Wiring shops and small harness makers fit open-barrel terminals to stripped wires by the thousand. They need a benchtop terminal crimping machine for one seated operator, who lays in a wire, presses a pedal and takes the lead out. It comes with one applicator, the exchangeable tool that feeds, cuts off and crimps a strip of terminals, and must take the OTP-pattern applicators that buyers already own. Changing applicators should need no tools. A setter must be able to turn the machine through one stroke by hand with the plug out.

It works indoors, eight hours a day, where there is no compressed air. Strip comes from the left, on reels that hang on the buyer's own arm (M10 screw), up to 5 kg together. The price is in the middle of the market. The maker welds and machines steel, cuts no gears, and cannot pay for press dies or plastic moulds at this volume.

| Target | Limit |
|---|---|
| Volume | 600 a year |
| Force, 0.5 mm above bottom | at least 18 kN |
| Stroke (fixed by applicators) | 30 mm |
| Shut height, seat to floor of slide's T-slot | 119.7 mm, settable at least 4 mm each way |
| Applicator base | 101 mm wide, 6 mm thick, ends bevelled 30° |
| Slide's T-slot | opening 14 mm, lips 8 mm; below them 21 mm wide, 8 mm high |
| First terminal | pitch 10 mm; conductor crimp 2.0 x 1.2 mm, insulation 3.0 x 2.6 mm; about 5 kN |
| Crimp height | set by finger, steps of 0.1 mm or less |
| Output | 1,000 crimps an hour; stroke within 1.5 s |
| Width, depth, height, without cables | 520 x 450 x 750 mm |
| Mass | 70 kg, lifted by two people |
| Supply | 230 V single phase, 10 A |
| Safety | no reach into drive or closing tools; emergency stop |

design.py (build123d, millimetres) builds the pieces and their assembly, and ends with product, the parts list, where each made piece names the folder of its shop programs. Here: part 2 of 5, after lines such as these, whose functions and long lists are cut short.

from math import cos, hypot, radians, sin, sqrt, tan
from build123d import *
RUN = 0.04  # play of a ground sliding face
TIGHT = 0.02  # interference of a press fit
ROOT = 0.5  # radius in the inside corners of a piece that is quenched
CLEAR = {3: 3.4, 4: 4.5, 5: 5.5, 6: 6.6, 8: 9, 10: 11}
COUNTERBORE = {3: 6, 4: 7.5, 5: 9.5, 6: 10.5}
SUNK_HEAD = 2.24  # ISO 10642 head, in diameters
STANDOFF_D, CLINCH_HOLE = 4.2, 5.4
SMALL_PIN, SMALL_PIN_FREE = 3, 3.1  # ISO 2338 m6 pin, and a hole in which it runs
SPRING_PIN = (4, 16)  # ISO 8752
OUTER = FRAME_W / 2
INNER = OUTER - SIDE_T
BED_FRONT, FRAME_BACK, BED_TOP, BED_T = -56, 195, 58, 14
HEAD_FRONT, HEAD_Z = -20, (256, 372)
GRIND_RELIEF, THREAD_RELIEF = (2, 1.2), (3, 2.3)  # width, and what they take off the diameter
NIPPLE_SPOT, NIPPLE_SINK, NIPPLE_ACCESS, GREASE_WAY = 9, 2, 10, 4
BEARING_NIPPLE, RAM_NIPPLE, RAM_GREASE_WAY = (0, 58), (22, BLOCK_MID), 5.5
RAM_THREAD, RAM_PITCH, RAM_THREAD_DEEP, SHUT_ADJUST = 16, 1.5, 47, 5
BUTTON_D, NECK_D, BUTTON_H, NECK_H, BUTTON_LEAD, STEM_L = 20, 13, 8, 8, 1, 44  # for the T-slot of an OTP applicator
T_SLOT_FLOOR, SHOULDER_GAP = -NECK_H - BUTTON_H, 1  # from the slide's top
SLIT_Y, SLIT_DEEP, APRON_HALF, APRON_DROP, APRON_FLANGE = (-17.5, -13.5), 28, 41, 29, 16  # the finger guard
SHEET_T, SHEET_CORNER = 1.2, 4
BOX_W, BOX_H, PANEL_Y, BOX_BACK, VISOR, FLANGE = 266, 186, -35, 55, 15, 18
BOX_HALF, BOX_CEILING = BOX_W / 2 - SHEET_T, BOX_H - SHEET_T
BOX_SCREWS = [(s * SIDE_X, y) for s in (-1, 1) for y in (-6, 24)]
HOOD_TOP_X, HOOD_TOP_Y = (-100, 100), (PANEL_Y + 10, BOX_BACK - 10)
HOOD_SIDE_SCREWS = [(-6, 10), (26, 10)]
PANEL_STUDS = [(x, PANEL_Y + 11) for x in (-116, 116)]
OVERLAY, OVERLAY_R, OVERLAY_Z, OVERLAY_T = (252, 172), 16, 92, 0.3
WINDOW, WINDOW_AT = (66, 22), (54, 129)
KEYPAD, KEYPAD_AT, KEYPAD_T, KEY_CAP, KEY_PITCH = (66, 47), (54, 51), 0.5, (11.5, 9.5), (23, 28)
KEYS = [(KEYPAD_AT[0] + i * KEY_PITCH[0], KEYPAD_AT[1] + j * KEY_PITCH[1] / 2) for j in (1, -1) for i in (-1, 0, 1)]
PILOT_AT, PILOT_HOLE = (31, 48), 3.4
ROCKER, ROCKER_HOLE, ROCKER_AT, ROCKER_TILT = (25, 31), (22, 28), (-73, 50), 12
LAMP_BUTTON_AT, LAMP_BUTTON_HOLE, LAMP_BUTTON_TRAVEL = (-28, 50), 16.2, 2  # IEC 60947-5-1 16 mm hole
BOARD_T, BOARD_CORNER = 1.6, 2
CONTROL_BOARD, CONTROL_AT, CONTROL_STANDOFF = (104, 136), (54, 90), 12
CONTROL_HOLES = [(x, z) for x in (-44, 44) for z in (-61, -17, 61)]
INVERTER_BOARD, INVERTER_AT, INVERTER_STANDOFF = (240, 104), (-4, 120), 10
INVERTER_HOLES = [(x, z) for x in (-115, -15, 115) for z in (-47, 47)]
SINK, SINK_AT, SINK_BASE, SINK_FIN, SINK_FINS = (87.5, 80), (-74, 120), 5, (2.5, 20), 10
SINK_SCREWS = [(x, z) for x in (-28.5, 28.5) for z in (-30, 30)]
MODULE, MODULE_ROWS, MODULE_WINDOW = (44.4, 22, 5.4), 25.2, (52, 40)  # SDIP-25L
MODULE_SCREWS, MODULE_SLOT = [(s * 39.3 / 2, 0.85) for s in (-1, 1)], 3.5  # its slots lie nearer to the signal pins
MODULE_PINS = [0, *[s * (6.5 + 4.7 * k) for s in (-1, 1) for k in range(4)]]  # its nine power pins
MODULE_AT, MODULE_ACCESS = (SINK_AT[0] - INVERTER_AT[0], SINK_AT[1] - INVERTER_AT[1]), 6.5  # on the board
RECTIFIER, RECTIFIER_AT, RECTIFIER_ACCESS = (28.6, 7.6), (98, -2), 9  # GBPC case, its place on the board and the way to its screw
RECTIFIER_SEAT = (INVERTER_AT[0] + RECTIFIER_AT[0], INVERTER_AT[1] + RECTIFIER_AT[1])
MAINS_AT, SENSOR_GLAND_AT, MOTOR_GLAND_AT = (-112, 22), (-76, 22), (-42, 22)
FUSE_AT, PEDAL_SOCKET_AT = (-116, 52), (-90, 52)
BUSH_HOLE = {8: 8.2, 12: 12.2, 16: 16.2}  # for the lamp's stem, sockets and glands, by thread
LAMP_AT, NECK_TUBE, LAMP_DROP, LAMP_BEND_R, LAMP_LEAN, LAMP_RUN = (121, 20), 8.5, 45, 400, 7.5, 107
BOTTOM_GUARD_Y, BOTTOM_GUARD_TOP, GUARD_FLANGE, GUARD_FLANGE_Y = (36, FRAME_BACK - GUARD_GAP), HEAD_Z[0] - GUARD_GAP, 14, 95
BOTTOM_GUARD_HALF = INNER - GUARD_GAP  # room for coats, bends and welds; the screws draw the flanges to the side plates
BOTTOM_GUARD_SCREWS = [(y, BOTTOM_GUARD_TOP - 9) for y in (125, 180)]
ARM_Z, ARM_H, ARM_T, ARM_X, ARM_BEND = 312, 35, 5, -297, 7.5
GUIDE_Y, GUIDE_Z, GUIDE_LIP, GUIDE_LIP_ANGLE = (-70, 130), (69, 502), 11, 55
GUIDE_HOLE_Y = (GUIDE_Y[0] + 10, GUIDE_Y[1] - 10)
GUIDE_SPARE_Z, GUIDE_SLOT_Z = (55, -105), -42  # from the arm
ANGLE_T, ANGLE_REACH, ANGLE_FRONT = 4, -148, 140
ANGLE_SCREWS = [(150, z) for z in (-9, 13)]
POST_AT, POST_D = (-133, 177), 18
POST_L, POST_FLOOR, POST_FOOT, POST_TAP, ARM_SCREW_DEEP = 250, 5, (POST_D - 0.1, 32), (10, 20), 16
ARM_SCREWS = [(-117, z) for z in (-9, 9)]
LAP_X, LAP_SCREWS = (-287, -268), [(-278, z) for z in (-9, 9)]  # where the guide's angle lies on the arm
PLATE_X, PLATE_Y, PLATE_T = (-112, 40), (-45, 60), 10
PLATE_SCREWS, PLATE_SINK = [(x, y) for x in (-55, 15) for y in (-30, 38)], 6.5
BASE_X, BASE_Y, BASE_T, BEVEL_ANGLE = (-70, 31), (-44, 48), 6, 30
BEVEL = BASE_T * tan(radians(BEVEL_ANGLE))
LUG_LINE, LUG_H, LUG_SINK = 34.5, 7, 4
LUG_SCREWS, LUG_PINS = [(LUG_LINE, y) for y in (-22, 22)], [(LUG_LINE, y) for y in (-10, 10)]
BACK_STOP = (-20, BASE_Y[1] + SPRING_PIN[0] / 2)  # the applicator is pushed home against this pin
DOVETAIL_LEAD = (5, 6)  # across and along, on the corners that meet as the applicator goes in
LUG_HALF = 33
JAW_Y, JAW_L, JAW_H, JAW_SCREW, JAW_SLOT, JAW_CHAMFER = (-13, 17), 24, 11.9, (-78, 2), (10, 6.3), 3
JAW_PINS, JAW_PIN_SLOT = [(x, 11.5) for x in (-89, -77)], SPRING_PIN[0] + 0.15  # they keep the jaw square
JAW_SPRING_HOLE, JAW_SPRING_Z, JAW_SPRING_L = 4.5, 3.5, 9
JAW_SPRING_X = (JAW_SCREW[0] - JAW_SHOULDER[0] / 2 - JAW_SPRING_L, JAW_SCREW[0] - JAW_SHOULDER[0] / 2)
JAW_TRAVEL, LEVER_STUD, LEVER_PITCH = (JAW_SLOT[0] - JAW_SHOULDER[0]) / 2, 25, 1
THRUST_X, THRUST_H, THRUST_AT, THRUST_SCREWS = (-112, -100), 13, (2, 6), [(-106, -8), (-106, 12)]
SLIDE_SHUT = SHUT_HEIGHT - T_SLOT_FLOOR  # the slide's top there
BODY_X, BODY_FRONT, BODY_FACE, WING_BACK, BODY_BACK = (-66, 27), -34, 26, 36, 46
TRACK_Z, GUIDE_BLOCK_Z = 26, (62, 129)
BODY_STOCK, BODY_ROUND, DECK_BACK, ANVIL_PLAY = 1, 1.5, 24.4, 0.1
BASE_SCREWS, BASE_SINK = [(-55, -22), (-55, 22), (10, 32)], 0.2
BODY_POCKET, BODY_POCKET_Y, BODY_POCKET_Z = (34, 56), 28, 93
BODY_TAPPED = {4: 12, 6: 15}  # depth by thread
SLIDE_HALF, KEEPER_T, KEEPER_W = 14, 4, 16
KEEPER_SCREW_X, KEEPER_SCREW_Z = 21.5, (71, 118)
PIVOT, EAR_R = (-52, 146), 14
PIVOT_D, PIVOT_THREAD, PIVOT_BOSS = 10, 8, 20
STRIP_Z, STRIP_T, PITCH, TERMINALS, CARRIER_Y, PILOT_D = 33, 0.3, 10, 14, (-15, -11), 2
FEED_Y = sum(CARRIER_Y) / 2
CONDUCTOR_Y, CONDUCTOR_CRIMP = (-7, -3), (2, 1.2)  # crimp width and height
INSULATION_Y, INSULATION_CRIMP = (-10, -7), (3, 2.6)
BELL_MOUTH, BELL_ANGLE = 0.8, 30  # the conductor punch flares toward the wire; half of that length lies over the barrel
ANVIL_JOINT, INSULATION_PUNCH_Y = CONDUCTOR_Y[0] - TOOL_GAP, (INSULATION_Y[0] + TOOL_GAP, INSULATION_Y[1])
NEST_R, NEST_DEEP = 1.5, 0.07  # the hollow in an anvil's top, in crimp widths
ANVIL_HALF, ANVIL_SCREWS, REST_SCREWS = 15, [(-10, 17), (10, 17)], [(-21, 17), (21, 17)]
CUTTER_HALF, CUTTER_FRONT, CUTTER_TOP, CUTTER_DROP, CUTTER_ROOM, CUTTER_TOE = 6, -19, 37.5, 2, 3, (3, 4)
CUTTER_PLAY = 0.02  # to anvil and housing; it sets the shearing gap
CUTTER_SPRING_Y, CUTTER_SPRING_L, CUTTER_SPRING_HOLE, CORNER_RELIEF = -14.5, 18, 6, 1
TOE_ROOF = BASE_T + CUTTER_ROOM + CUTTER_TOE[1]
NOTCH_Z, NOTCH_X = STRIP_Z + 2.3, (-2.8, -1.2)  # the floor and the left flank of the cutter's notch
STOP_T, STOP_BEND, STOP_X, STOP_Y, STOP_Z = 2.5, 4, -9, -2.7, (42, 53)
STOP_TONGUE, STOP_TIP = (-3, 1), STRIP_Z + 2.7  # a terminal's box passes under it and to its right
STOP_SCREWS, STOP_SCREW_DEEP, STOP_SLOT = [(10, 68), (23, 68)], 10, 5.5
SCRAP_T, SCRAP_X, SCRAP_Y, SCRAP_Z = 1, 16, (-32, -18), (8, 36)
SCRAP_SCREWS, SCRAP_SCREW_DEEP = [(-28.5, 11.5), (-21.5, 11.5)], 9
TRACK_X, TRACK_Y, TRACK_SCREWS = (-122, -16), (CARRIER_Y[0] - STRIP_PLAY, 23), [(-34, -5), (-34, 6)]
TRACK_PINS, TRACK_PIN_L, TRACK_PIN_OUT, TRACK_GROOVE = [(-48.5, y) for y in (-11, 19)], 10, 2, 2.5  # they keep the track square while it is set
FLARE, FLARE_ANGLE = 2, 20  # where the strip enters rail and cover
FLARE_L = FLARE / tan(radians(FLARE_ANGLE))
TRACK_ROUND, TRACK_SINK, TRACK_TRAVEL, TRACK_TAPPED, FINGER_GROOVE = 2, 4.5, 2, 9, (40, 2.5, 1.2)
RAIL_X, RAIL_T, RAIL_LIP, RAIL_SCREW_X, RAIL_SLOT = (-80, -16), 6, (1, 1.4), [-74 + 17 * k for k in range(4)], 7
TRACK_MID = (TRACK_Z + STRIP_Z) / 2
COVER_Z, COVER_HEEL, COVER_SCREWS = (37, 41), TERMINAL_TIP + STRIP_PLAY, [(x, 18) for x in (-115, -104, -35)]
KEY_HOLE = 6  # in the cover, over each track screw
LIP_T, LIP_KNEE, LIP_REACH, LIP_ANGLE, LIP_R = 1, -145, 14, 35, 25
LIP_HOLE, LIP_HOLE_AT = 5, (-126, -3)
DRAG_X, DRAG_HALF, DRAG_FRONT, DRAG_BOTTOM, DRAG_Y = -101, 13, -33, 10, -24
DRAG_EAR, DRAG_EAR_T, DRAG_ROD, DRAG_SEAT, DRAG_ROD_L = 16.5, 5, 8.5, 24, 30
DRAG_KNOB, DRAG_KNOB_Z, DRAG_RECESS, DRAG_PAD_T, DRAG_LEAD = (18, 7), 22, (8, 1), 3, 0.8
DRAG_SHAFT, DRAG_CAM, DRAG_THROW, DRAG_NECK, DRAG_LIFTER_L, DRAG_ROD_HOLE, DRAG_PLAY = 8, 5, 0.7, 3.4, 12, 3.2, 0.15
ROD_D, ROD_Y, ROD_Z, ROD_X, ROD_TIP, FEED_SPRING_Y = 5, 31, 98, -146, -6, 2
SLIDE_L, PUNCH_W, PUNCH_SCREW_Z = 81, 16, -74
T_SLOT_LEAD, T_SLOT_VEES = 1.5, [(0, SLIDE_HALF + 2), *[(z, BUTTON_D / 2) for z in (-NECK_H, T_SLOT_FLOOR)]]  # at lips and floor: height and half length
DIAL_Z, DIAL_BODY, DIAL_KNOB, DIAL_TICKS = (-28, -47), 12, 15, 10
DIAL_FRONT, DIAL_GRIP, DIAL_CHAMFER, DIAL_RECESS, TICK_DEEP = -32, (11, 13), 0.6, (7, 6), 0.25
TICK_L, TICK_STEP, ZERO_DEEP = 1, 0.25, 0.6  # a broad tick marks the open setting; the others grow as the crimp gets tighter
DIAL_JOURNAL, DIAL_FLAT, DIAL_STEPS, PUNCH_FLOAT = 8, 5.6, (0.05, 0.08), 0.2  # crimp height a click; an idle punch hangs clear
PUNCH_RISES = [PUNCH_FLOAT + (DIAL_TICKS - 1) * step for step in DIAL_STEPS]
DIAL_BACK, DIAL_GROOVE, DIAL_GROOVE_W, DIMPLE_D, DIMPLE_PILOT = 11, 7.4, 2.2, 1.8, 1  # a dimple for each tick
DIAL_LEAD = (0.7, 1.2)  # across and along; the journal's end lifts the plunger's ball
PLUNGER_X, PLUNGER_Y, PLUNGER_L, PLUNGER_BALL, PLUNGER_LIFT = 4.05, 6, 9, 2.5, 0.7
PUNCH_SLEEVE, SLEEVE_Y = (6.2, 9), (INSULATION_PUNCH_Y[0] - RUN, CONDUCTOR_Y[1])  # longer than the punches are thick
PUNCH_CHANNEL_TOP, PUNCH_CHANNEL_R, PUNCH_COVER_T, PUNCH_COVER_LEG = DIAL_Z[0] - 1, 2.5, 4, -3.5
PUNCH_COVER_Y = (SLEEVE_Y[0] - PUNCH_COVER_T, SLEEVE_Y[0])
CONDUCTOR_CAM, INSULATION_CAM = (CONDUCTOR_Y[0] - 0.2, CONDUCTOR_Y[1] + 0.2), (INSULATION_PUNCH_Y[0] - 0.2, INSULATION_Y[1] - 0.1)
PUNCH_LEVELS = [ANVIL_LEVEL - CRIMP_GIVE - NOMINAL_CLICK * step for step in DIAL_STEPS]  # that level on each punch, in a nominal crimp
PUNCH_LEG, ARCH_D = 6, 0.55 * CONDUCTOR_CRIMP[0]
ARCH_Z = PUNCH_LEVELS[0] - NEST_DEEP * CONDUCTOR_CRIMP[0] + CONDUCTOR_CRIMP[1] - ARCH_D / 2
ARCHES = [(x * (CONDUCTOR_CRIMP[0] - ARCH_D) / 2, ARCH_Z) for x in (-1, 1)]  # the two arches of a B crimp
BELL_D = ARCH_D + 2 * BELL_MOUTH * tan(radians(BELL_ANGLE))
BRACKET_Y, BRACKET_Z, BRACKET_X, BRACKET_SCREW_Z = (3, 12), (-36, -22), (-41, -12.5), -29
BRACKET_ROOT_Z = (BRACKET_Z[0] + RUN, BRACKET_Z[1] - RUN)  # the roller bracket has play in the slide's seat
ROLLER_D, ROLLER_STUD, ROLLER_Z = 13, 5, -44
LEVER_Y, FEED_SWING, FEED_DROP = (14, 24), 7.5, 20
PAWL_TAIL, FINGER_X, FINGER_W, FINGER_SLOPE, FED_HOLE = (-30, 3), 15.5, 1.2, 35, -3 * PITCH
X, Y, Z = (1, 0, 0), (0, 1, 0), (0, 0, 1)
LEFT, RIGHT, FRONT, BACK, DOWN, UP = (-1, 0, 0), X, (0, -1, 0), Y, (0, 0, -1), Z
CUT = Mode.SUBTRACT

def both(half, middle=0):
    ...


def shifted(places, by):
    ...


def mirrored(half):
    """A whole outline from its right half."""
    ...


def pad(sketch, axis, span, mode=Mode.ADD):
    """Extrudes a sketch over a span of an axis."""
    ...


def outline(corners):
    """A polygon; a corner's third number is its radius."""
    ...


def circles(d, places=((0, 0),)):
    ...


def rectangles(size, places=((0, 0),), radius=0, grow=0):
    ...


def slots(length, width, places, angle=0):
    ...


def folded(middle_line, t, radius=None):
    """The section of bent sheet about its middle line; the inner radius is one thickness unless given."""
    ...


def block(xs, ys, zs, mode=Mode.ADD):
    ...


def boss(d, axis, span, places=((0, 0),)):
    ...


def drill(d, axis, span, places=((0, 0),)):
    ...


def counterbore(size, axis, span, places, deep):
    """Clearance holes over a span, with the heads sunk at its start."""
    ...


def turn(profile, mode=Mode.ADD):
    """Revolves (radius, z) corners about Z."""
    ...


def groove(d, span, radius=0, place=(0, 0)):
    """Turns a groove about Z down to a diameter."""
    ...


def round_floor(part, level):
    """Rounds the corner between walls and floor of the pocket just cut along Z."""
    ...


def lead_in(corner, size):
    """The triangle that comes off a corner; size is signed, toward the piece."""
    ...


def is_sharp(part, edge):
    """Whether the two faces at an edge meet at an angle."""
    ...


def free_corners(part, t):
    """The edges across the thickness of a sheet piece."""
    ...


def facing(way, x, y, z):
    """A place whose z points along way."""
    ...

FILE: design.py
def make_bottom_guard():
    """A channel between the side plates, with a tongue under the head; the grease gun's nozzle passes its hole"""
    side, floor, low = BOTTOM_GUARD_HALF - SHEET_T / 2, (BOTTOM_GUARD_TOP - SHEET_T, BOTTOM_GUARD_TOP), BOTTOM_GUARD_TOP - GUARD_FLANGE
    with BuildPart() as guard:
        pad(folded([(-side, low), (-side, sum(floor) / 2), (side, sum(floor) / 2), (side, low)], SHEET_T), Y, (GUARD_FLANGE_Y, BOTTOM_GUARD_Y[1]))
        fillet(free_corners(guard, SHEET_T).group_by(Axis.Z)[0], SHEET_CORNER)
        block(both(INNER - 3), (BOTTOM_GUARD_Y[0], GUARD_FLANGE_Y), floor)
        drill(CLEAR[4], X, both(INNER), BOTTOM_GUARD_SCREWS)
        drill(NIPPLE_ACCESS, Z, floor, [BEARING_NIPPLE])
    return guard.part


# ---- Control box
def clear_hood_corners():
    """Narrows a top flange, so that it stays out of the hood's bends"""
    pad(rectangles((2 * SHEET_T + 0.6, 10), [(x, BOX_CEILING) for x in both(BOX_HALF)]), Y, (PANEL_Y, BOX_BACK), CUT)


def make_box_chassis():
    """Floor and rear wall"""
    mid, wall, floor = SHEET_T / 2, (BOX_BACK - SHEET_T, BOX_BACK), (0, SHEET_T)
    side, ear_y = BOX_HALF - mid, (PANEL_Y + FLANGE + 2, BOX_BACK - FLANGE - 2)
    with BuildPart() as chassis:
        pad(folded([(PANEL_Y, mid), (BOX_BACK - mid, mid), (BOX_BACK - mid, BOX_CEILING - mid), (BOX_BACK - FLANGE, BOX_CEILING - mid)], SHEET_T),
            X, both(BOX_HALF - 0.3))
        clear_hood_corners()
        for s in (-1, 1):  # bend reliefs
            block((s * (BOX_HALF - 3.5), s * BOX_HALF), (ear_y[0] - 1.5, ear_y[1] + 1.5), floor, CUT)
        pad(folded([(-side, FLANGE), (-side, mid), (side, mid), (side, FLANGE)], SHEET_T), Y, ear_y)
        drill(CLEAR[5], Z, floor, BOX_SCREWS)
        drill(4, Z, floor, PANEL_STUDS)
        drill(BUSH_HOLE[8], Z, floor, [LAMP_AT])
        drill(CLINCH_HOLE, X, both(BOX_HALF), HOOD_SIDE_SCREWS)
        drill(CLINCH_HOLE, Z, (BOX_CEILING - SHEET_T, BOX_CEILING), [(x, HOOD_TOP_Y[1]) for x in HOOD_TOP_X])
        drill(STANDOFF_D, Y, wall, shifted(INVERTER_HOLES, INVERTER_AT))
        drill(CLEAR[3], Y, wall, shifted(SINK_SCREWS, SINK_AT))
        pad(rectangles(MODULE_WINDOW, [SINK_AT], 2), Y, wall, CUT)
        drill(CLINCH_HOLE, Y, wall, [RECTIFIER_SEAT])
        drill(BUSH_HOLE[16], Y, wall, [MAINS_AT, MOTOR_GLAND_AT])
        drill(BUSH_HOLE[12], Y, wall, [SENSOR_GLAND_AT, FUSE_AT, PEDAL_SOCKET_AT])
    return chassis.part


def make_finger_guard():
    """Hangs from the box's floor into the ram's slit, and closes the gap that opens over the ram"""
    y, z = sum(SLIT_Y) / 2, -SHEET_T / 2
    with BuildPart() as guard:
        pad(folded([(y, -APRON_DROP), (y, z), (y + APRON_FLANGE, z)], SHEET_T), X, both(APRON_HALF))
    return guard.part


def key_openings(axis, span):
    pad(rectangles(KEY_CAP, KEYS, 1, grow=0.6), axis, span, CUT)
    drill(PILOT_HOLE, axis, span, [PILOT_AT])


def panel_openings(axis, span, window_grow, rocker_grow):
    key_openings(axis, span)
    pad(rectangles(WINDOW, [WINDOW_AT], 1, grow=window_grow), axis, span, CUT)
    pad(rectangles(ROCKER_HOLE, [ROCKER_AT], grow=rocker_grow), axis, span, CUT)
    drill(LAMP_BUTTON_HOLE, axis, span, [LAMP_BUTTON_AT])


def make_front_panel():
    mid, face = SHEET_T / 2, (PANEL_Y, PANEL_Y + SHEET_T)
    low, high = SHEET_T + mid, BOX_CEILING - mid
    with BuildPart() as panel:
        pad(folded([(PANEL_Y + FLANGE, low), (PANEL_Y + mid, low), (PANEL_Y + mid, high), (PANEL_Y + FLANGE, high)], SHEET_T),
            X, both(BOX_HALF - 0.3))
        clear_hood_corners()
        panel_openings(Y, face, 4.8, 0)
        drill(STANDOFF_D, Y, face, shifted(CONTROL_HOLES, CONTROL_AT))
        drill(CLEAR[4], Z, both(mid, low), PANEL_STUDS)
        drill(CLINCH_HOLE, Z, both(mid, high), [(x, HOOD_TOP_Y[0]) for x in HOOD_TOP_X])
    return panel.part


def make_hood():
    """Closed, so that no wire or strand gets to the boards; the inverter's heat leaves by the sink behind."""
    side, top = BOX_HALF + SHEET_T / 2, BOX_H - SHEET_T / 2
    with BuildPart() as hood:
        pad(folded([(-side, 0), (-side, top), (side, top), (side, 0)], SHEET_T), Y, (PANEL_Y - VISOR, BOX_BACK))
        pad(outline([(PANEL_Y - VISOR, 0), (PANEL_Y - 1, 0), (PANEL_Y - VISOR, BOX_H - 4)]), X, both(BOX_W), CUT)  # the visor's slant
        drill(CLEAR[4], X, both(BOX_W), HOOD_SIDE_SCREWS)
        drill(CLEAR[4], Z, (BOX_CEILING, BOX_H), [(x, y) for x in HOOD_TOP_X for y in HOOD_TOP_Y])
    return hood.part


def make_panel_overlay():
    with BuildPart() as overlay:
        pad(rectangles(OVERLAY, [(0, OVERLAY_Z)], OVERLAY_R), Z, (0, OVERLAY_T))
        panel_openings(Z, (0, OVERLAY_T), 0, 1.2)
    return overlay.part


def make_keypad_plate():
    with BuildPart() as plate:
        pad(rectangles(KEYPAD, [KEYPAD_AT], 4), Z, (0, KEYPAD_T))
        key_openings(Z, (0, KEYPAD_T))
    return plate.part


def make_counter_window():
    with BuildPart() as window:
        pad(rectangles(WINDOW, radius=1, grow=4), Z, (0, 1.5))
    return window.part


def circuit_board(size, holes):
    with BuildPart() as board:
        pad(rectangles(size, radius=BOARD_CORNER), Z, (0, BOARD_T))
        drill(3.2, Z, (0, BOARD_T), holes)
    return board.part


def make_control_board():
    return circuit_board(CONTROL_BOARD, CONTROL_HOLES)


def make_inverter_board():
    with BuildPart() as board:
        add(circuit_board(INVERTER_BOARD, INVERTER_HOLES))
        # The screws of rectifier and power module pass through
        drill(RECTIFIER_ACCESS, Z, (0, BOARD_T), [RECTIFIER_AT])
        drill(MODULE_ACCESS, Z, (0, BOARD_T), shifted(MODULE_SCREWS, MODULE_AT))
        drill(1.5, Z, (0, BOARD_T), shifted([(x, -MODULE_ROWS / 2) for x in MODULE_PINS], MODULE_AT))
    return board.part


def heat_sink_section():
    step = (SINK[0] - SINK_FIN[0]) / (SINK_FINS - 1)
    with BuildSketch() as section:
        Rectangle(SINK[0], SINK_BASE, align=(Align.CENTER, Align.MIN))
        with Locations((0, SINK_BASE + SINK_FIN[1] / 2)), GridLocations(step, 0, SINK_FINS, 1):
            Rectangle(*SINK_FIN)
        fillet(section.vertices(), 1)
    return section.sketch


def make_heat_sink():
    with BuildPart() as sink:
        pad(heat_sink_section(), Z, both(SINK[1] / 2))
        drill(3, Y, (0, SINK_BASE), SINK_SCREWS + MODULE_SCREWS)
    return sink.part


# ---- Strip guide and reel post, about the arm's middle height
def make_arm_bracket():
    x, y = -OUTER - ANGLE_T / 2, FRAME_BACK - ANGLE_T / 2
    with BuildPart() as bracket:
        pad(folded([(x, ANGLE_FRONT), (x, y), (ANGLE_REACH, y)], ANGLE_T), Z, (-ARM_H / 2, HEAD_Z[1] - ARM_Z))
        drill(CLEAR[6], X, both(ANGLE_T, x), ANGLE_SCREWS)
        drill(CLEAR[6], Y, both(ANGLE_T, y), ARM_SCREWS)
    return bracket.part


def make_guide_arm():
    through = (FRAME_BACK, FRAME_BACK + ARM_T)
    with BuildPart() as arm:
        block((LAP_X[0], -OUTER - ANGLE_T), through, both(ARM_H / 2))
        drill(CLEAR[6], Y, through, ARM_SCREWS)
        drill(CLEAR[5], Y, through, LAP_SCREWS)
    return arm.part


def make_guide_angle():
    x, y = ARM_X + ARM_T / 2, FRAME_BACK - ARM_T / 2
    with BuildPart() as angle:
        pad(folded([(LAP_X[1], y), (x, y), (x, GUIDE_Y[0])], ARM_T, ARM_BEND), Z, both(ARM_H / 2))
        drill(5, Y, both(ARM_T, y), LAP_SCREWS)
        drill(5, X, both(ARM_T, x), [(v, 0) for v in GUIDE_HOLE_Y])
    return angle.part


def make_strip_guide():
    """Its face is x = 0; spare holes and slots set it higher or lower."""
    mid, low, high, through = -SHEET_T / 2, GUIDE_Z[0] - ARM_Z, GUIDE_Z[1] - ARM_Z, (-SHEET_T, 0)
    out, rise = GUIDE_LIP * sin(radians(GUIDE_LIP_ANGLE)), GUIDE_LIP * cos(radians(GUIDE_LIP_ANGLE))
    with BuildPart() as guide:
        pad(folded([(mid + out, low - rise), (mid, low), (mid, high), (mid + out, high + rise)], SHEET_T), Y, GUIDE_Y)
        fillet(free_corners(guide, SHEET_T).group_by(Axis.X)[-1], SHEET_CORNER)
        drill(CLEAR[5], X, through, [(y, z) for y in GUIDE_HOLE_Y for z in (0, *GUIDE_SPARE_Z)])
        pad(slots(26, CLEAR[5], [(y, GUIDE_SLOT_Z) for y in GUIDE_HOLE_Y], 90), X, through, CUT)
    return guide.part


def make_post_holder():
    """About the post's axis."""
    half = FRAME_BACK - ANGLE_T - POST_AT[1]
    with BuildPart() as holder:
        block((ANGLE_REACH - POST_AT[0], -OUTER - 2 * ANGLE_T - POST_AT[0]), both(half), both(ARM_H / 2))
        chamfer(holder.edges().filter_by(Axis.Z), 1)
        drill(POST_D, Z, (POST_FLOOR - ARM_H / 2, ARM_H / 2))
        drill(6, Y, (half - ARM_SCREW_DEEP, half), shifted(ARM_SCREWS, (-POST_AT[0], 0)))
        drill(6, X, (ANGLE_REACH - POST_AT[0], 0))
    return holder.part


def make_reel_post():
    r, foot = POST_D / 2, POST_FOOT[0] / 2
    with BuildPart() as post:
        turn([(0, 0), (foot - 1, 0), (foot, 1), (foot, POST_FOOT[1]), (r, POST_FOOT[1]), (r, POST_L - 1), (r - 1, POST_L), (0, POST_L)])
        drill(POST_TAP[0], Z, (POST_L - POST_TAP[1], POST_L))  # for a reel arm
    return post.part


# ---- Applicator plate and clamp
def make_applicator_plate():
    through = (0, -PLATE_T)
    with BuildPart() as plate:
        block(PLATE_X, PLATE_Y, through)
        chamfer(plate.edges().filter_by(Axis.Z), 1)
        counterbore(6, Z, through, PLATE_SCREWS, PLATE_SINK)
        drill(4, Z, through, LUG_SCREWS)
        drill(SPRING_PIN[0], Z, through, [*LUG_PINS, BACK_STOP, *JAW_PINS])
        drill(5, Z, through, [JAW_SCREW, *THRUST_SCREWS])
    return plate.part


def make_fixed_lug():
    with BuildPart() as lug:
        pad(outline([(BASE_X[1], 0), (PLATE_X[1], 0), (PLATE_X[1], LUG_H), (BASE_X[1] - BEVEL, LUG_H), (BASE_X[1] - BEVEL, BASE_T)]),
            Y, both(LUG_HALF))
        pad(lead_in((BASE_X[1] - BEVEL, -LUG_HALF), DOVETAIL_LEAD), Z, (0, LUG_H), CUT)
        counterbore(4, Z, (LUG_H, 0), LUG_SCREWS, LUG_SINK)
        drill(SPRING_PIN[0], Z, (0, LUG_H), LUG_PINS)
    return lug.part


def jaw_pin_slots():
    return slots(JAW_PIN_SLOT + JAW_TRAVEL + 1, JAW_PIN_SLOT, shifted(JAW_PINS, (JAW_TRAVEL / 2, 0)))


def make_clamp_jaw():
    """Two pins guide it, and a spring that bears on its screw opens it as the lever is undone"""
    toe, heel = BASE_X[0] + BEVEL, BASE_X[0] - JAW_L
    with BuildPart() as jaw:
        pad(outline([(heel, 0), (BASE_X[0], 0), (toe, BASE_T), (toe, JAW_H - JAW_CHAMFER), (toe - JAW_CHAMFER, JAW_H),
                     (heel, JAW_H)]), Y, JAW_Y)
        pad(lead_in((toe, JAW_Y[0]), (-DOVETAIL_LEAD[0], DOVETAIL_LEAD[1])), Z, (0, JAW_H), CUT)
        pad(slots(*JAW_SLOT, [JAW_SCREW]), Z, (0, JAW_H), CUT)
        pad(jaw_pin_slots(), Z, (0, JAW_H), CUT)
        drill(JAW_SPRING_HOLE, X, (JAW_SPRING_X[0], toe), [(JAW_SCREW[1], JAW_SPRING_Z)])
    return jaw.part


def make_thrust_block():
    with BuildPart() as thrust:
        block(THRUST_X, both(16, THRUST_AT[0]), (0, THRUST_H))
        chamfer(thrust.edges().filter_by(Axis.Z), 1)
        drill(6, X, THRUST_X, [THRUST_AT])
        drill(CLEAR[5], Z, (0, THRUST_H), THRUST_SCREWS)
    return thrust.part


# ---- Applicator: body and lower tools
def make_applicator_base():
    with BuildPart() as base:
        pad(outline([(BASE_X[0], 0), (BASE_X[1], 0), (BASE_X[1] - BEVEL, BASE_T), (BASE_X[0] + BEVEL, BASE_T)]), Y, BASE_Y)
        for x, inward in zip(BASE_X, (1, -1)):
            pad(lead_in((x, BASE_Y[1]), (inward * DOVETAIL_LEAD[0], -DOVETAIL_LEAD[1])), Z, (0, BASE_T), CUT)
        with Locations(*[facing(DOWN, x, y, BASE_SINK) for x, y in BASE_SCREWS]):
            CounterSinkHole(CLEAR[6] / 2, SUNK_HEAD * 6 / 2, BASE_T, 90)
    return base.part


def body_casting():
    """Investment casting, with stock on the sole, the seats, the lever's boss and the slide's channel."""
    half, (low, top), sole, deck = BODY_X[1], GUIDE_BLOCK_Z, BASE_T - BODY_STOCK, TRACK_Z + BODY_STOCK
    face, channel, pocket = -SLIDE_HALF - BODY_STOCK, SLIDE_HALF - BODY_STOCK, ANVIL_HALF - BODY_STOCK
    with BuildPart() as casting:
        # Column and slide housing
        pad(outline([(BODY_FACE, sole), (BODY_BACK, sole), (BODY_BACK, top - 40, 10), (WING_BACK + 4, top), (face, top), (face, low),
                     (BODY_FACE, low)]), X, both(half))
        # The wing, with the ear for the feed lever
        pad(outline([(BODY_X[0], sole), (-half, sole), (-half, top), (PIVOT[0] + EAR_R, top, 4), (PIVOT[0] + EAR_R, PIVOT[1]),
                     (BODY_X[0], PIVOT[1])]), Y, (BODY_FACE, WING_BACK))
        boss(2 * EAR_R, Y, (BODY_FACE, WING_BACK), [PIVOT])
        block(BODY_X, (BODY_FRONT, BODY_FACE), (sole, deck))  # the foot
        pad(rectangles(BODY_POCKET, [(0, BODY_POCKET_Z)], 8), Y, (BODY_POCKET_Y, BODY_BACK), CUT)  # cores out the back
        fillet(casting.edges().filter_by(lambda edge: is_sharp(casting.part, edge)), BODY_ROUND)
        boss(PIVOT_BOSS, Y, (LEVER_Y[1] - BODY_STOCK, BODY_FACE), [PIVOT])
        fillet(casting.edges(Select.LAST).filter_by(GeomType.CIRCLE).sort_by(Axis.Y)[-1], BODY_ROUND)
        pad(outline(mirrored([(channel, face), (channel, channel, 2)])), Z, (low - 4, top), CUT)
        pad(outline(mirrored([(pocket, BODY_FRONT), (pocket, CONDUCTOR_Y[1] - BODY_STOCK, 2)])), Z, (sole, deck), CUT)
        pad(outline([(half - 7, deck), (half, deck), (half, deck - 5)]), Y, (BODY_FRONT, DECK_BACK), CUT)  # scrap slope
    return casting.part


def bracket_way():
    """The slot in the channel's left wall, in which the roller bracket goes down."""
    width, low = BRACKET_Y[1] - BRACKET_Y[0] + 2, SLIDE_SHUT + BRACKET_Z[0] - SHUT_ADJUST - 3
    return slots(2 * (GUIDE_BLOCK_Z[1] - low), width, [(sum(BRACKET_Y) / 2, GUIDE_BLOCK_Z[1])], 90)


def make_applicator_body():
    half, (low, top), deep = BODY_X[1], GUIDE_BLOCK_Z, BODY_TAPPED[4]
    with BuildPart() as body:
        add(body_casting())
        block(BODY_X, (BODY_FRONT, BODY_BACK), (0, BASE_T), CUT)
        block(both(half), (BODY_FRONT, -SLIDE_HALF), GUIDE_BLOCK_Z, CUT)
        block(both(SLIDE_HALF), both(SLIDE_HALF), GUIDE_BLOCK_Z, CUT)
        block(both(ANVIL_HALF + ANVIL_PLAY), (BODY_FRONT, CONDUCTOR_Y[1]), (BASE_T, STRIP_Z), CUT)
        block(BODY_X, (BODY_FRONT, DECK_BACK), (TRACK_Z, STRIP_Z), CUT)
        pad(bracket_way(), X, (-half, -SLIDE_HALF), CUT)
        drill(4, Y, (CONDUCTOR_Y[1], CONDUCTOR_Y[1] + deep), ANVIL_SCREWS)
        drill(4, Y, (BODY_FRONT, BODY_FRONT + deep), REST_SCREWS)  # for a wire rest
        drill(4, Y, (-SLIDE_HALF, deep - SLIDE_HALF), [(x, z) for x in both(KEEPER_SCREW_X) for z in KEEPER_SCREW_Z])
        drill(6, Z, (BASE_T, BASE_T + BODY_TAPPED[6]), BASE_SCREWS)
        drill(4, Z, (TRACK_Z - deep, TRACK_Z), TRACK_SCREWS)
        drill(SMALL_PIN - TIGHT, Z, (TRACK_Z + TRACK_PIN_OUT - TRACK_PIN_L, TRACK_Z), TRACK_PINS)
        drill(2 * EAR_R, Y, LEVER_Y, [PIVOT])  # faces the lever's boss
        drill(PIVOT_THREAD, Y, (LEVER_Y[1], WING_BACK), [PIVOT])
        drill(4, X, (half - STOP_SCREW_DEEP, half), STOP_SCREWS)
        drill(3, X, (half - SCRAP_SCREW_DEEP, half), SCRAP_SCREWS)
        drill(ROD_D, X, (BODY_X[0], BODY_X[0] + deep), [(ROD_Y, ROD_Z)])
    return body.part

def make_keeper_plate():
    """About the middle between its screws."""
    middle = sum(KEEPER_SCREW_Z) / 2
    with BuildPart() as keeper:
        block((BODY_X[1] - KEEPER_W, BODY_X[1]), (-KEEPER_T, 0), both(GUIDE_BLOCK_Z[1] - middle))
        chamfer(keeper.faces().sort_by(Axis.Y)[0].edges(), 0.5)
        drill(CLEAR[4], Y, (-KEEPER_T, 0), [(KEEPER_SCREW_X, z - middle) for z in KEEPER_SCREW_Z])
    return keeper.part


def anvil(span, crimp):
    width, tongue = crimp[0], (crimp[0] - RUN) / 2
    with BuildPart() as blade:
        pad(outline(mirrored([(ANVIL_HALF, BASE_T), (ANVIL_HALF, STRIP_Z - 11), (tongue, STRIP_Z - 8, 2), (tongue, STRIP_Z)])), Y, span)
        drill(2 * NEST_R * width, Y, span, [(0, STRIP_Z + (NEST_R - NEST_DEEP) * width)])
        drill(CLEAR[4], Y, span, ANVIL_SCREWS)
    return blade.part


def make_conductor_anvil():
    return anvil((ANVIL_JOINT, CONDUCTOR_Y[1]), CONDUCTOR_CRIMP)


def make_insulation_anvil():
    return anvil((INSULATION_Y[0], ANVIL_JOINT), INSULATION_CRIMP)


def toe_pocket():
    """Room for the cutter's toe"""
    return outline(mirrored([(CUTTER_HALF + ROOT, 0), (CUTTER_HALF + ROOT, CUTTER_FRONT - CUTTER_TOE[0] - 2.5, 2.5)]))


def cutter_channel():
    """Its corners are relieved"""
    corners = [(x, CUTTER_FRONT) for x in both(CUTTER_HALF)]
    return outline([*corners, (CUTTER_HALF, 0), (-CUTTER_HALF, 0)]) + circles(CORNER_RELIEF, corners)


def make_cutter_housing():
    span, top = (BODY_FRONT, INSULATION_Y[0]), STRIP_Z - CUTTER_ROOM
    with BuildPart() as housing:
        pad(outline(mirrored([(ANVIL_HALF, BASE_T), (ANVIL_HALF, top - 6), (CUTTER_HALF + 2, top)])), Y, span)
        pad(cutter_channel(), Z, (BASE_T, top), CUT)
        with BuildPart(mode=CUT) as pocket:
            pad(toe_pocket(), Z, (BASE_T, TOE_ROOF))
            fillet(pocket.edges().group_by(Axis.Z)[-1], ROOT)
        drill(CLEAR[4], Y, span, ANVIL_SCREWS)
    return housing.part


def cutter_section():
    """The carrier runs through the slot, whose raked roof shears the terminal off against the anvil."""
    front, back, low = CUTTER_FRONT + CUTTER_PLAY, INSULATION_Y[0] - CUTTER_PLAY, BASE_T + CUTTER_ROOM
    root, toe = CARRIER_Y[0] - 0.5, CUTTER_FRONT - CUTTER_TOE[0]
    return outline([(toe, low), (back, low), (back, STRIP_Z - 0.1), (root, STRIP_Z - 0.1, 0.2), (root, STRIP_Z + 0.9, 0.2), (back, STRIP_Z + 0.5),
                    (back, CUTTER_TOP), (front, CUTTER_TOP), (front, TOE_ROOF), (toe, TOE_ROOF)]) - circles(CORNER_RELIEF, [(front, TOE_ROOF)])


def wire_notch():
    """Its flank leads the wire in; it is open to the right, where the crimped lead leaves."""
    right, above = CUTTER_HALF + 1, CUTTER_TOP + 1
    return outline([(NOTCH_X[0], above), (NOTCH_X[0], CUTTER_TOP), (NOTCH_X[1], NOTCH_Z, ROOT), (right, NOTCH_Z), (right, above)])


def make_floating_cutter():
    with BuildPart() as cutter:
        pad(cutter_section(), X, both(CUTTER_HALF - RUN))
        pad(wire_notch(), Y, (CUTTER_FRONT, INSULATION_Y[0]), CUT)
        drill(CUTTER_SPRING_HOLE, Z, (BASE_T, BASE_T + CUTTER_SPRING_L), [(0, CUTTER_SPRING_Y)])
        round_floor(cutter, BASE_T + CUTTER_SPRING_L)
    return cutter.part


def make_wire_stop():
    """Stands behind the punches: it stops the wire's end and strips the crimp off them."""
    x, y = BODY_X[1] + STOP_T / 2, STOP_Y + STOP_T / 2
    low, (left, right), eye = STOP_Z[0], STOP_TONGUE, STOP_SCREWS[0][1]
    front, back = STOP_SCREWS[0][0] - 6, STOP_SCREWS[1][0] + 6
    with BuildPart() as stop:
        pad(folded([(STOP_X, y), (x, y), (x, front + 1)], STOP_T, STOP_BEND), Z, STOP_Z)
        pad(outline([(front, low), (front + 11, low, 3), (back, eye - 6, 3), (back, eye + 6, 3), (front, eye + 6, 3)]), X, both(STOP_T / 2, x))
        pad(outline([(left - 2, low), (left, STOP_TIP), (right, STOP_TIP), (right + 1, low)]), Y, both(STOP_T / 2, y))
        pad(slots(STOP_SLOT, CLEAR[4], STOP_SCREWS), X, both(STOP_T, x), CUT)
    return stop.part


def make_scrap_guide():
    """Its roof keeps the spent carrier from curling up into the tools."""
    x, z = BODY_X[1] + SCRAP_T / 2, SCRAP_Z[1] - SCRAP_T / 2
    with BuildPart() as guide:
        pad(folded([(x, SCRAP_Z[0]), (x, z), (SCRAP_X, z)], SCRAP_T), Y, SCRAP_Y)
        pad(outline([(SCRAP_X, SCRAP_Y[1]), (x - 3 * SCRAP_T, SCRAP_Y[1]), (x - 3 * SCRAP_T, CARRIER_Y[1], 1), (SCRAP_X, CARRIER_Y[1], 1)]),
            Z, both(SCRAP_T / 2, z))
        drill(CLEAR[3], X, both(SCRAP_T, x), SCRAP_SCREWS)
    return guide.part


# ---- Applicator: track and drag
def track_slots(width):
    """The track is set forward or back in them, for the length of the cut-off tab"""
    return slots(width + TRACK_TRAVEL, width, TRACK_SCREWS, 90)


def make_track():
    with BuildPart() as track:
        pad(outline([(TRACK_X[0], TRACK_Z), (TRACK_X[1], TRACK_Z), (TRACK_X[1], STRIP_Z), (TRACK_X[0], STRIP_Z, TRACK_ROUND)]), Y, TRACK_Y)
        pad(slots(*FINGER_GROOVE[:2], [(FED_HOLE - PITCH, FEED_Y)]), Z, (STRIP_Z - FINGER_GROOVE[2], STRIP_Z), CUT)  # room for the finger's tip
        pad(track_slots(CLEAR[4]), Z, (TRACK_Z, STRIP_Z), CUT)
        pad(track_slots(COUNTERBORE[4]), Z, (STRIP_Z - TRACK_SINK, STRIP_Z), CUT)
        block(both(SMALL_PIN_FREE / 2, TRACK_PINS[0][0]), TRACK_Y, (TRACK_Z, TRACK_Z + TRACK_GROOVE), CUT)
        drill(4, Z, (TRACK_Z, STRIP_Z), COVER_SCREWS)
        drill(3, Y, (TRACK_Y[0], TRACK_Y[0] + TRACK_TAPPED), [(x, TRACK_MID) for x in (*RAIL_SCREW_X, *both(DRAG_EAR, DRAG_X))])
    return track.part


def rail_slots():
    return slots(RAIL_SLOT, CLEAR[3], [(x, TRACK_MID) for x in RAIL_SCREW_X])


def rail_flare():
    """It runs on through the lip."""
    across = FLARE + RAIL_LIP[0]
    return lead_in((RAIL_X[0], TRACK_Y[0] + RAIL_LIP[0]), (FLARE_L * across / FLARE, -across))


def make_track_rail():
    """Guides the carrier's front edge, and holds it down with a lip."""
    front, back, lip = TRACK_Y[0] - RAIL_T, TRACK_Y[0], STRIP_Z + 2 * STRIP_T
    edge, top = back + RAIL_LIP[0], lip + RAIL_LIP[1]
    with BuildPart() as rail:
        pad(outline([(front, TRACK_Z), (back, TRACK_Z), (back, lip), (edge, lip), (edge, top), (front, top)]), X, RAIL_X)
        pad(rail_flare(), Z, (TRACK_Z, top), CUT)
        pad(rail_slots(), Y, (front, back), CUT)
    return rail.part


def make_track_cover():
    """Its heel guides the terminals' tips."""
    front, heel, entry = INSULATION_Y[0] + 0.6, COVER_HEEL, TRACK_X[0] + 2
    with BuildPart() as cover:
        pad(outline([(front, COVER_Z[0]), (heel, COVER_Z[0]), (heel, STRIP_Z), (TRACK_Y[1], STRIP_Z), (TRACK_Y[1], COVER_Z[1]),
                     (front, COVER_Z[1])]), X, (entry, TRACK_X[1]))
        pad(lead_in((entry, heel), (FLARE_L, FLARE)), Z, (STRIP_Z, COVER_Z[0]), CUT)
        drill(CLEAR[4], Z, (STRIP_Z, COVER_Z[1]), COVER_SCREWS)
        drill(KEY_HOLE, Z, COVER_Z, TRACK_SCREWS)
    return cover.part


def make_entry_lip():
    mid, angle = LIP_T / 2, radians(LIP_ANGLE)
    tip = LIP_KNEE - LIP_REACH * cos(angle), mid + LIP_REACH * sin(angle)
    with BuildPart() as lip:
        pad(folded([(COVER_SCREWS[1][0] + 6, mid), (LIP_KNEE, mid), tip], LIP_T, LIP_R), Y, (INSULATION_Y[0], TRACK_Y[1]))
        fillet(free_corners(lip, LIP_T).group_by(Axis.X)[0], SHEET_CORNER)
        drill(CLEAR[4], Z, (0, LIP_T), COVER_SCREWS[:2])
        drill(LIP_HOLE, Z, (0, LIP_T), [LIP_HOLE_AT])
    return lip.part


def make_drag_housing():
    back, top, tip, rods = TRACK_Y[0], STRIP_Z - 0.2, DRAG_EAR + 3.5, [(x, DRAG_Y) for x in both(DRAG_ROD)]
    with BuildPart() as housing:
        block(both(DRAG_HALF), (DRAG_FRONT, back), (DRAG_BOTTOM, top))
        # The ears keep the cutter's radius under them
        pad(outline(mirrored([(DRAG_HALF, DRAG_BOTTOM), (DRAG_HALF, TRACK_Z - 4, 3.5), (tip, TRACK_Z - 4), (tip, top)])), Y, (back - DRAG_EAR_T, back))
        drill(CLEAR[3], Y, (back - DRAG_EAR_T, back), [(x, TRACK_MID) for x in both(DRAG_EAR)])
        drill(DRAG_SHAFT, Y, (DRAG_FRONT, back), [(0, DRAG_KNOB_Z)])
        drill(DRAG_ROD_HOLE, Z, (DRAG_KNOB_Z, STRIP_Z), [(0, DRAG_Y)])
        drill(DRAG_ROD_HOLE, Z, (DRAG_BOTTOM, STRIP_Z), rods)
        drill(COUNTERBORE[3], Z, (DRAG_BOTTOM, DRAG_SEAT), rods)
    return housing.part


def make_drag_pad():
    """Its sole at z = 0 brakes the carrier; both ends lead in."""
    half = DRAG_HALF - 1
    with BuildPart() as shoe:
        pad(outline(mirrored([(half - DRAG_LEAD, 0), (half, DRAG_LEAD), (half, DRAG_PAD_T)])), Y, (DRAG_FRONT + 1, CARRIER_Y[1] - 0.2))
        drill(3, Z, (0, DRAG_PAD_T), [(x, DRAG_Y) for x in (0, *both(DRAG_ROD))])
    return shoe.part


def make_drag_knob():
    """The pad's middle screw stands in the eccentric neck, which lifts it and is kept in by it."""
    neck, r, high = both(DRAG_NECK / 2, DRAG_FRONT - DRAG_Y), DRAG_KNOB[0] / 2, DRAG_KNOB[1]
    with BuildPart() as knob:
        turn([(0, 0), (r, 0), (r, high - 1), (r - 1, high), (0, high)])
        drill(DRAG_RECESS[0], Z, (high - DRAG_RECESS[1], high))
        boss(DRAG_SHAFT - DRAG_PLAY, Z, (DRAG_FRONT - TRACK_Y[0] + 1, 0))
        groove(DRAG_SHAFT - GRIND_RELIEF[1], (-GRIND_RELIEF[0], 0), ROOT)
        groove(DRAG_CAM, neck, ROOT, (0, -DRAG_THROW))
    return knob.part


# ---- Applicator: slide and upper tools
def t_slot(d):
    """Open to the rear, for a diameter of the ram head"""
    return slots(2 * SLIDE_HALF + d + 1, d + 1, [(0, SLIDE_HALF)], 90)


def t_slot_lead(z, half):
    """A vee across the slide's rear face, with the round ends that a chamfer mill leaves"""
    face, size = SLIDE_HALF - RUN, T_SLOT_LEAD
    pad(outline([(face, z - size), (face - size, z), (face, z + size)]), X, both(half), CUT)
    with Locations(*[facing(FRONT, x, face, z) for x in both(half)]):
        Cone(size, 0, size, align=(Align.CENTER, Align.CENTER, Align.MIN), mode=CUT)


def punch_channel():
    return outline(mirrored([(PUNCH_W / 2, -SLIDE_L - 5), (PUNCH_W / 2, PUNCH_CHANNEL_TOP, PUNCH_CHANNEL_R)]))


def make_slide():
    half = SLIDE_HALF - RUN
    with BuildPart() as slide:
        block(both(half), both(half), (-SLIDE_L, 0))
        chamfer(slide.edges().filter_by(Axis.Z), 0.5)
        pad(t_slot(NECK_D), Z, (-NECK_H, 0), CUT)
        pad(t_slot(BUTTON_D), Z, (T_SLOT_FLOOR, -NECK_H), CUT)
        for vee in T_SLOT_VEES:
            t_slot_lead(*vee)
        pad(punch_channel(), Y, (-SLIDE_HALF, 0), CUT)
        drill(DIAL_BODY, Y, (-SLIDE_HALF, 0), [(0, DIAL_Z[0])])
        drill(DIAL_JOURNAL, Y, (0, SLIDE_HALF), [(0, z) for z in DIAL_Z])
        drill(4, X, (0, SLIDE_HALF), [(PLUNGER_Y, z) for z in DIAL_Z])
        drill(6, Y, (0, SLIDE_HALF), [(0, PUNCH_SCREW_Z)])
        block((-SLIDE_HALF, BRACKET_X[1]), both(SLIDE_HALF), BRACKET_Z, CUT)  # keys the roller bracket
        drill(4, X, (-SLIDE_HALF, 0), [(sum(BRACKET_Y) / 2, BRACKET_SCREW_Z)])
        pad(outline(mirrored([(TICK_DEEP, -half), (0, TICK_DEEP - half)])), Z, (DIAL_Z[0], 0), CUT)  # the line by which the dials are read
    return slide.part


def dial_cam(step):
    """A flat for each tick, each a step lower than the one before; the highest faces down"""
    with BuildSketch() as cam:
        Circle(DIAL_FLAT + PUNCH_FLOAT - RUN)  # the corners pass over the hanging punch
        for k in range(DIAL_TICKS):
            with PolarLocations(DIAL_FLAT - k * step, 1, 360 * k / DIAL_TICKS - 90):
                Rectangle(DIAL_BODY, DIAL_BODY, align=(Align.MIN, Align.CENTER), mode=CUT)
    return cam.sketch


def dial_ticks():
    """Angle, inner end and depth of each tick; it stands at the slide's line while its flat backs the punch."""
    lengths = [TICK_L + TICK_STEP * k for k in reversed(range(DIAL_TICKS - 1))]
    marks = [*[(DIAL_KNOB / 2 - length, TICK_DEEP) for length in lengths], (DIAL_RECESS[0] / 2 - ZERO_DEEP, ZERO_DEEP)]
    return [(90 + 360 * k / DIAL_TICKS, *mark) for k, mark in enumerate(marks)]


def dial(cam_span, journal_from, step):
    """Along z, which points to the front. A flat of its cam backs a punch."""
    face, knob, body, journal = -DIAL_FRONT, DIAL_KNOB / 2, (DIAL_BODY - RUN) / 2, (DIAL_JOURNAL - RUN) / 2
    with BuildPart() as part:
        turn([(0, -cam_span[0]), (body, -cam_span[0]), (body, face - DIAL_GRIP[1]), (knob, face - DIAL_GRIP[0]),
              (knob, face - DIAL_CHAMFER), (knob - DIAL_CHAMFER, face), (0, face)])
        pad(dial_cam(step), Z, (-cam_span[1], -cam_span[0]))
        if journal_from > cam_span[1]:
            boss(DIAL_BODY - RUN, Z, (-journal_from, -cam_span[1]))
        turn([(0, -DIAL_BACK), (journal - DIAL_LEAD[0], -DIAL_BACK), (journal, DIAL_LEAD[1] - DIAL_BACK), (journal, -journal_from), (0, -journal_from)])
        groove(DIAL_JOURNAL - GRIND_RELIEF[1], (-journal_from - GRIND_RELIEF[0], -journal_from), ROOT)
        # The plunger's ball runs in the groove and clicks into the dimples
        groove(DIAL_GROOVE, both(DIAL_GROOVE_W / 2, -PLUNGER_Y))
        with Locations((0, 0, -PLUNGER_Y)), PolarLocations(DIAL_GROOVE / 2, DIAL_TICKS), Locations(Rot(Y=90)):
            CounterSinkHole(DIMPLE_PILOT / 2, DIMPLE_D / 2, DIMPLE_PILOT, 90)
        drill(DIAL_RECESS[0], Z, (face - DIAL_RECESS[1], face))
        round_floor(part, face - DIAL_RECESS[1])
        for angle, inner, deep in dial_ticks():
            with Locations((0, 0, face)), PolarLocations(inner, 1, angle):
                Box(knob, deep * sqrt(2), deep * sqrt(2), rotation=(45, 0, 0), align=(Align.MIN, Align.CENTER, Align.CENTER), mode=CUT)
    return part.part


def make_conductor_dial():
    return dial(CONDUCTOR_CAM, 0, DIAL_STEPS[0])


def make_insulation_dial():
    return dial(INSULATION_CAM, INSULATION_CAM[1], DIAL_STEPS[1])


def punch_slot(d, z):
    """Round a sleeve or journal at height z; the idle punch hangs by its upper end"""
    width, top = d + 0.2, z + d / 2 + PUNCH_FLOAT
    length = width + max(PUNCH_RISES)
    return slots(length, width, [(0, top - length / 2)], 90)


def punch_blade(span, dial_z, width, level, shoulder):
    """A blade up to its dial, with a flared mouth that runs parallel from the anvil's level up to shoulder."""
    half, top, tip = PUNCH_W / 2 - 0.02, dial_z - DIAL_FLAT, level - PUNCH_LEG
    pad(outline(mirrored([(width / 2, shoulder), (width / 2, level - 1, 6), (width / 2 + 1.4, tip), (half - 2.5, tip),
                          (half, tip + 8), (half, top)])), Y, span)
    pad(punch_slot(PUNCH_SLEEVE[1], PUNCH_SCREW_Z), Y, span, CUT)


def make_conductor_punch():
    with BuildPart() as punch:
        punch_blade(CONDUCTOR_Y, DIAL_Z[0], CONDUCTOR_CRIMP[0], PUNCH_LEVELS[0], ARCH_Z)
        drill(ARCH_D, Y, CONDUCTOR_Y, ARCHES)
        with Locations(*[facing(BACK, x, CONDUCTOR_Y[0], z) for x, z in ARCHES]):  # these leave the crimp's bell-mouth
            Cone(BELL_D / 2, 0, BELL_D / 2 / tan(radians(BELL_ANGLE)), align=(Align.CENTER, Align.CENTER, Align.MIN), mode=CUT)
        pad(punch_slot(DIAL_JOURNAL + 0.3, DIAL_Z[1]), Y, CONDUCTOR_Y, CUT)
    return punch.part


def make_insulation_punch():
    width, height = INSULATION_CRIMP
    shoulder = PUNCH_LEVELS[1] - NEST_DEEP * width + height - width / 2
    with BuildPart() as punch:
        punch_blade(INSULATION_PUNCH_Y, DIAL_Z[1], width, PUNCH_LEVELS[1], shoulder)
        drill(width, Y, INSULATION_PUNCH_Y, [(0, shoulder)])
    return punch.part


def make_punch_spacer():
    span = (CONDUCTOR_Y[1], 0)
    with BuildPart() as spacer:
        block(both(PUNCH_W / 2 - 0.1), span, (-SLIDE_L, DIAL_Z[0] - 8))
        drill(CLEAR[6], Y, span, [(0, PUNCH_SCREW_Z)])
        drill(DIAL_JOURNAL + 0.5, Y, span, [(0, DIAL_Z[1])])
    return spacer.part


def make_punch_sleeve():
    """The punch screw tightens on it, so that the punches float and bear on their dials"""
    with BuildPart() as sleeve:
        boss(PUNCH_SLEEVE[1], Z, SLEEVE_Y)
        drill(PUNCH_SLEEVE[0], Z, SLEEVE_Y)
    return sleeve.part


def make_punch_cover():
    """Its leg pushes the floating cutter down."""
    half, span, leg = PUNCH_W / 2 - 0.1, PUNCH_COVER_Y, PUNCH_COVER_LEG
    top, low, toe = DIAL_Z[1] - 8, -SLIDE_L - 8, CUTTER_TOP - CUTTER_DROP - SLIDE_SHUT
    with BuildPart() as cover:
        pad(outline([(-half, toe), (leg, toe), (leg, low, 2), (half, low), (half, top), (-half, top)]), Y, span)
        drill(CLEAR[6], Y, span, [(0, PUNCH_SCREW_Z)])
    return cover.part


def make_roller_bracket():
    (low, top), (knee, root), tip = BRACKET_ROOT_Z, BRACKET_X, PIVOT[0] - 7
    with BuildPart() as bracket:
        pad(outline([(root, top), (knee, top, 1), (knee, ROLLER_Z + 6.5, 3), (tip, ROLLER_Z + 6.5, 2), (tip, ROLLER_Z - 6.5, 2),
                     (knee + 10, ROLLER_Z - 6.5, 2), (knee + 10, low, 3), (root, low)]), Y, BRACKET_Y)
        drill(ROLLER_STUD, Y, BRACKET_Y, [(PIVOT[0], ROLLER_Z)])
        drill(CLEAR[4], X, BRACKET_X, [(sum(BRACKET_Y) / 2, BRACKET_SCREW_Z)])
    return bracket.part
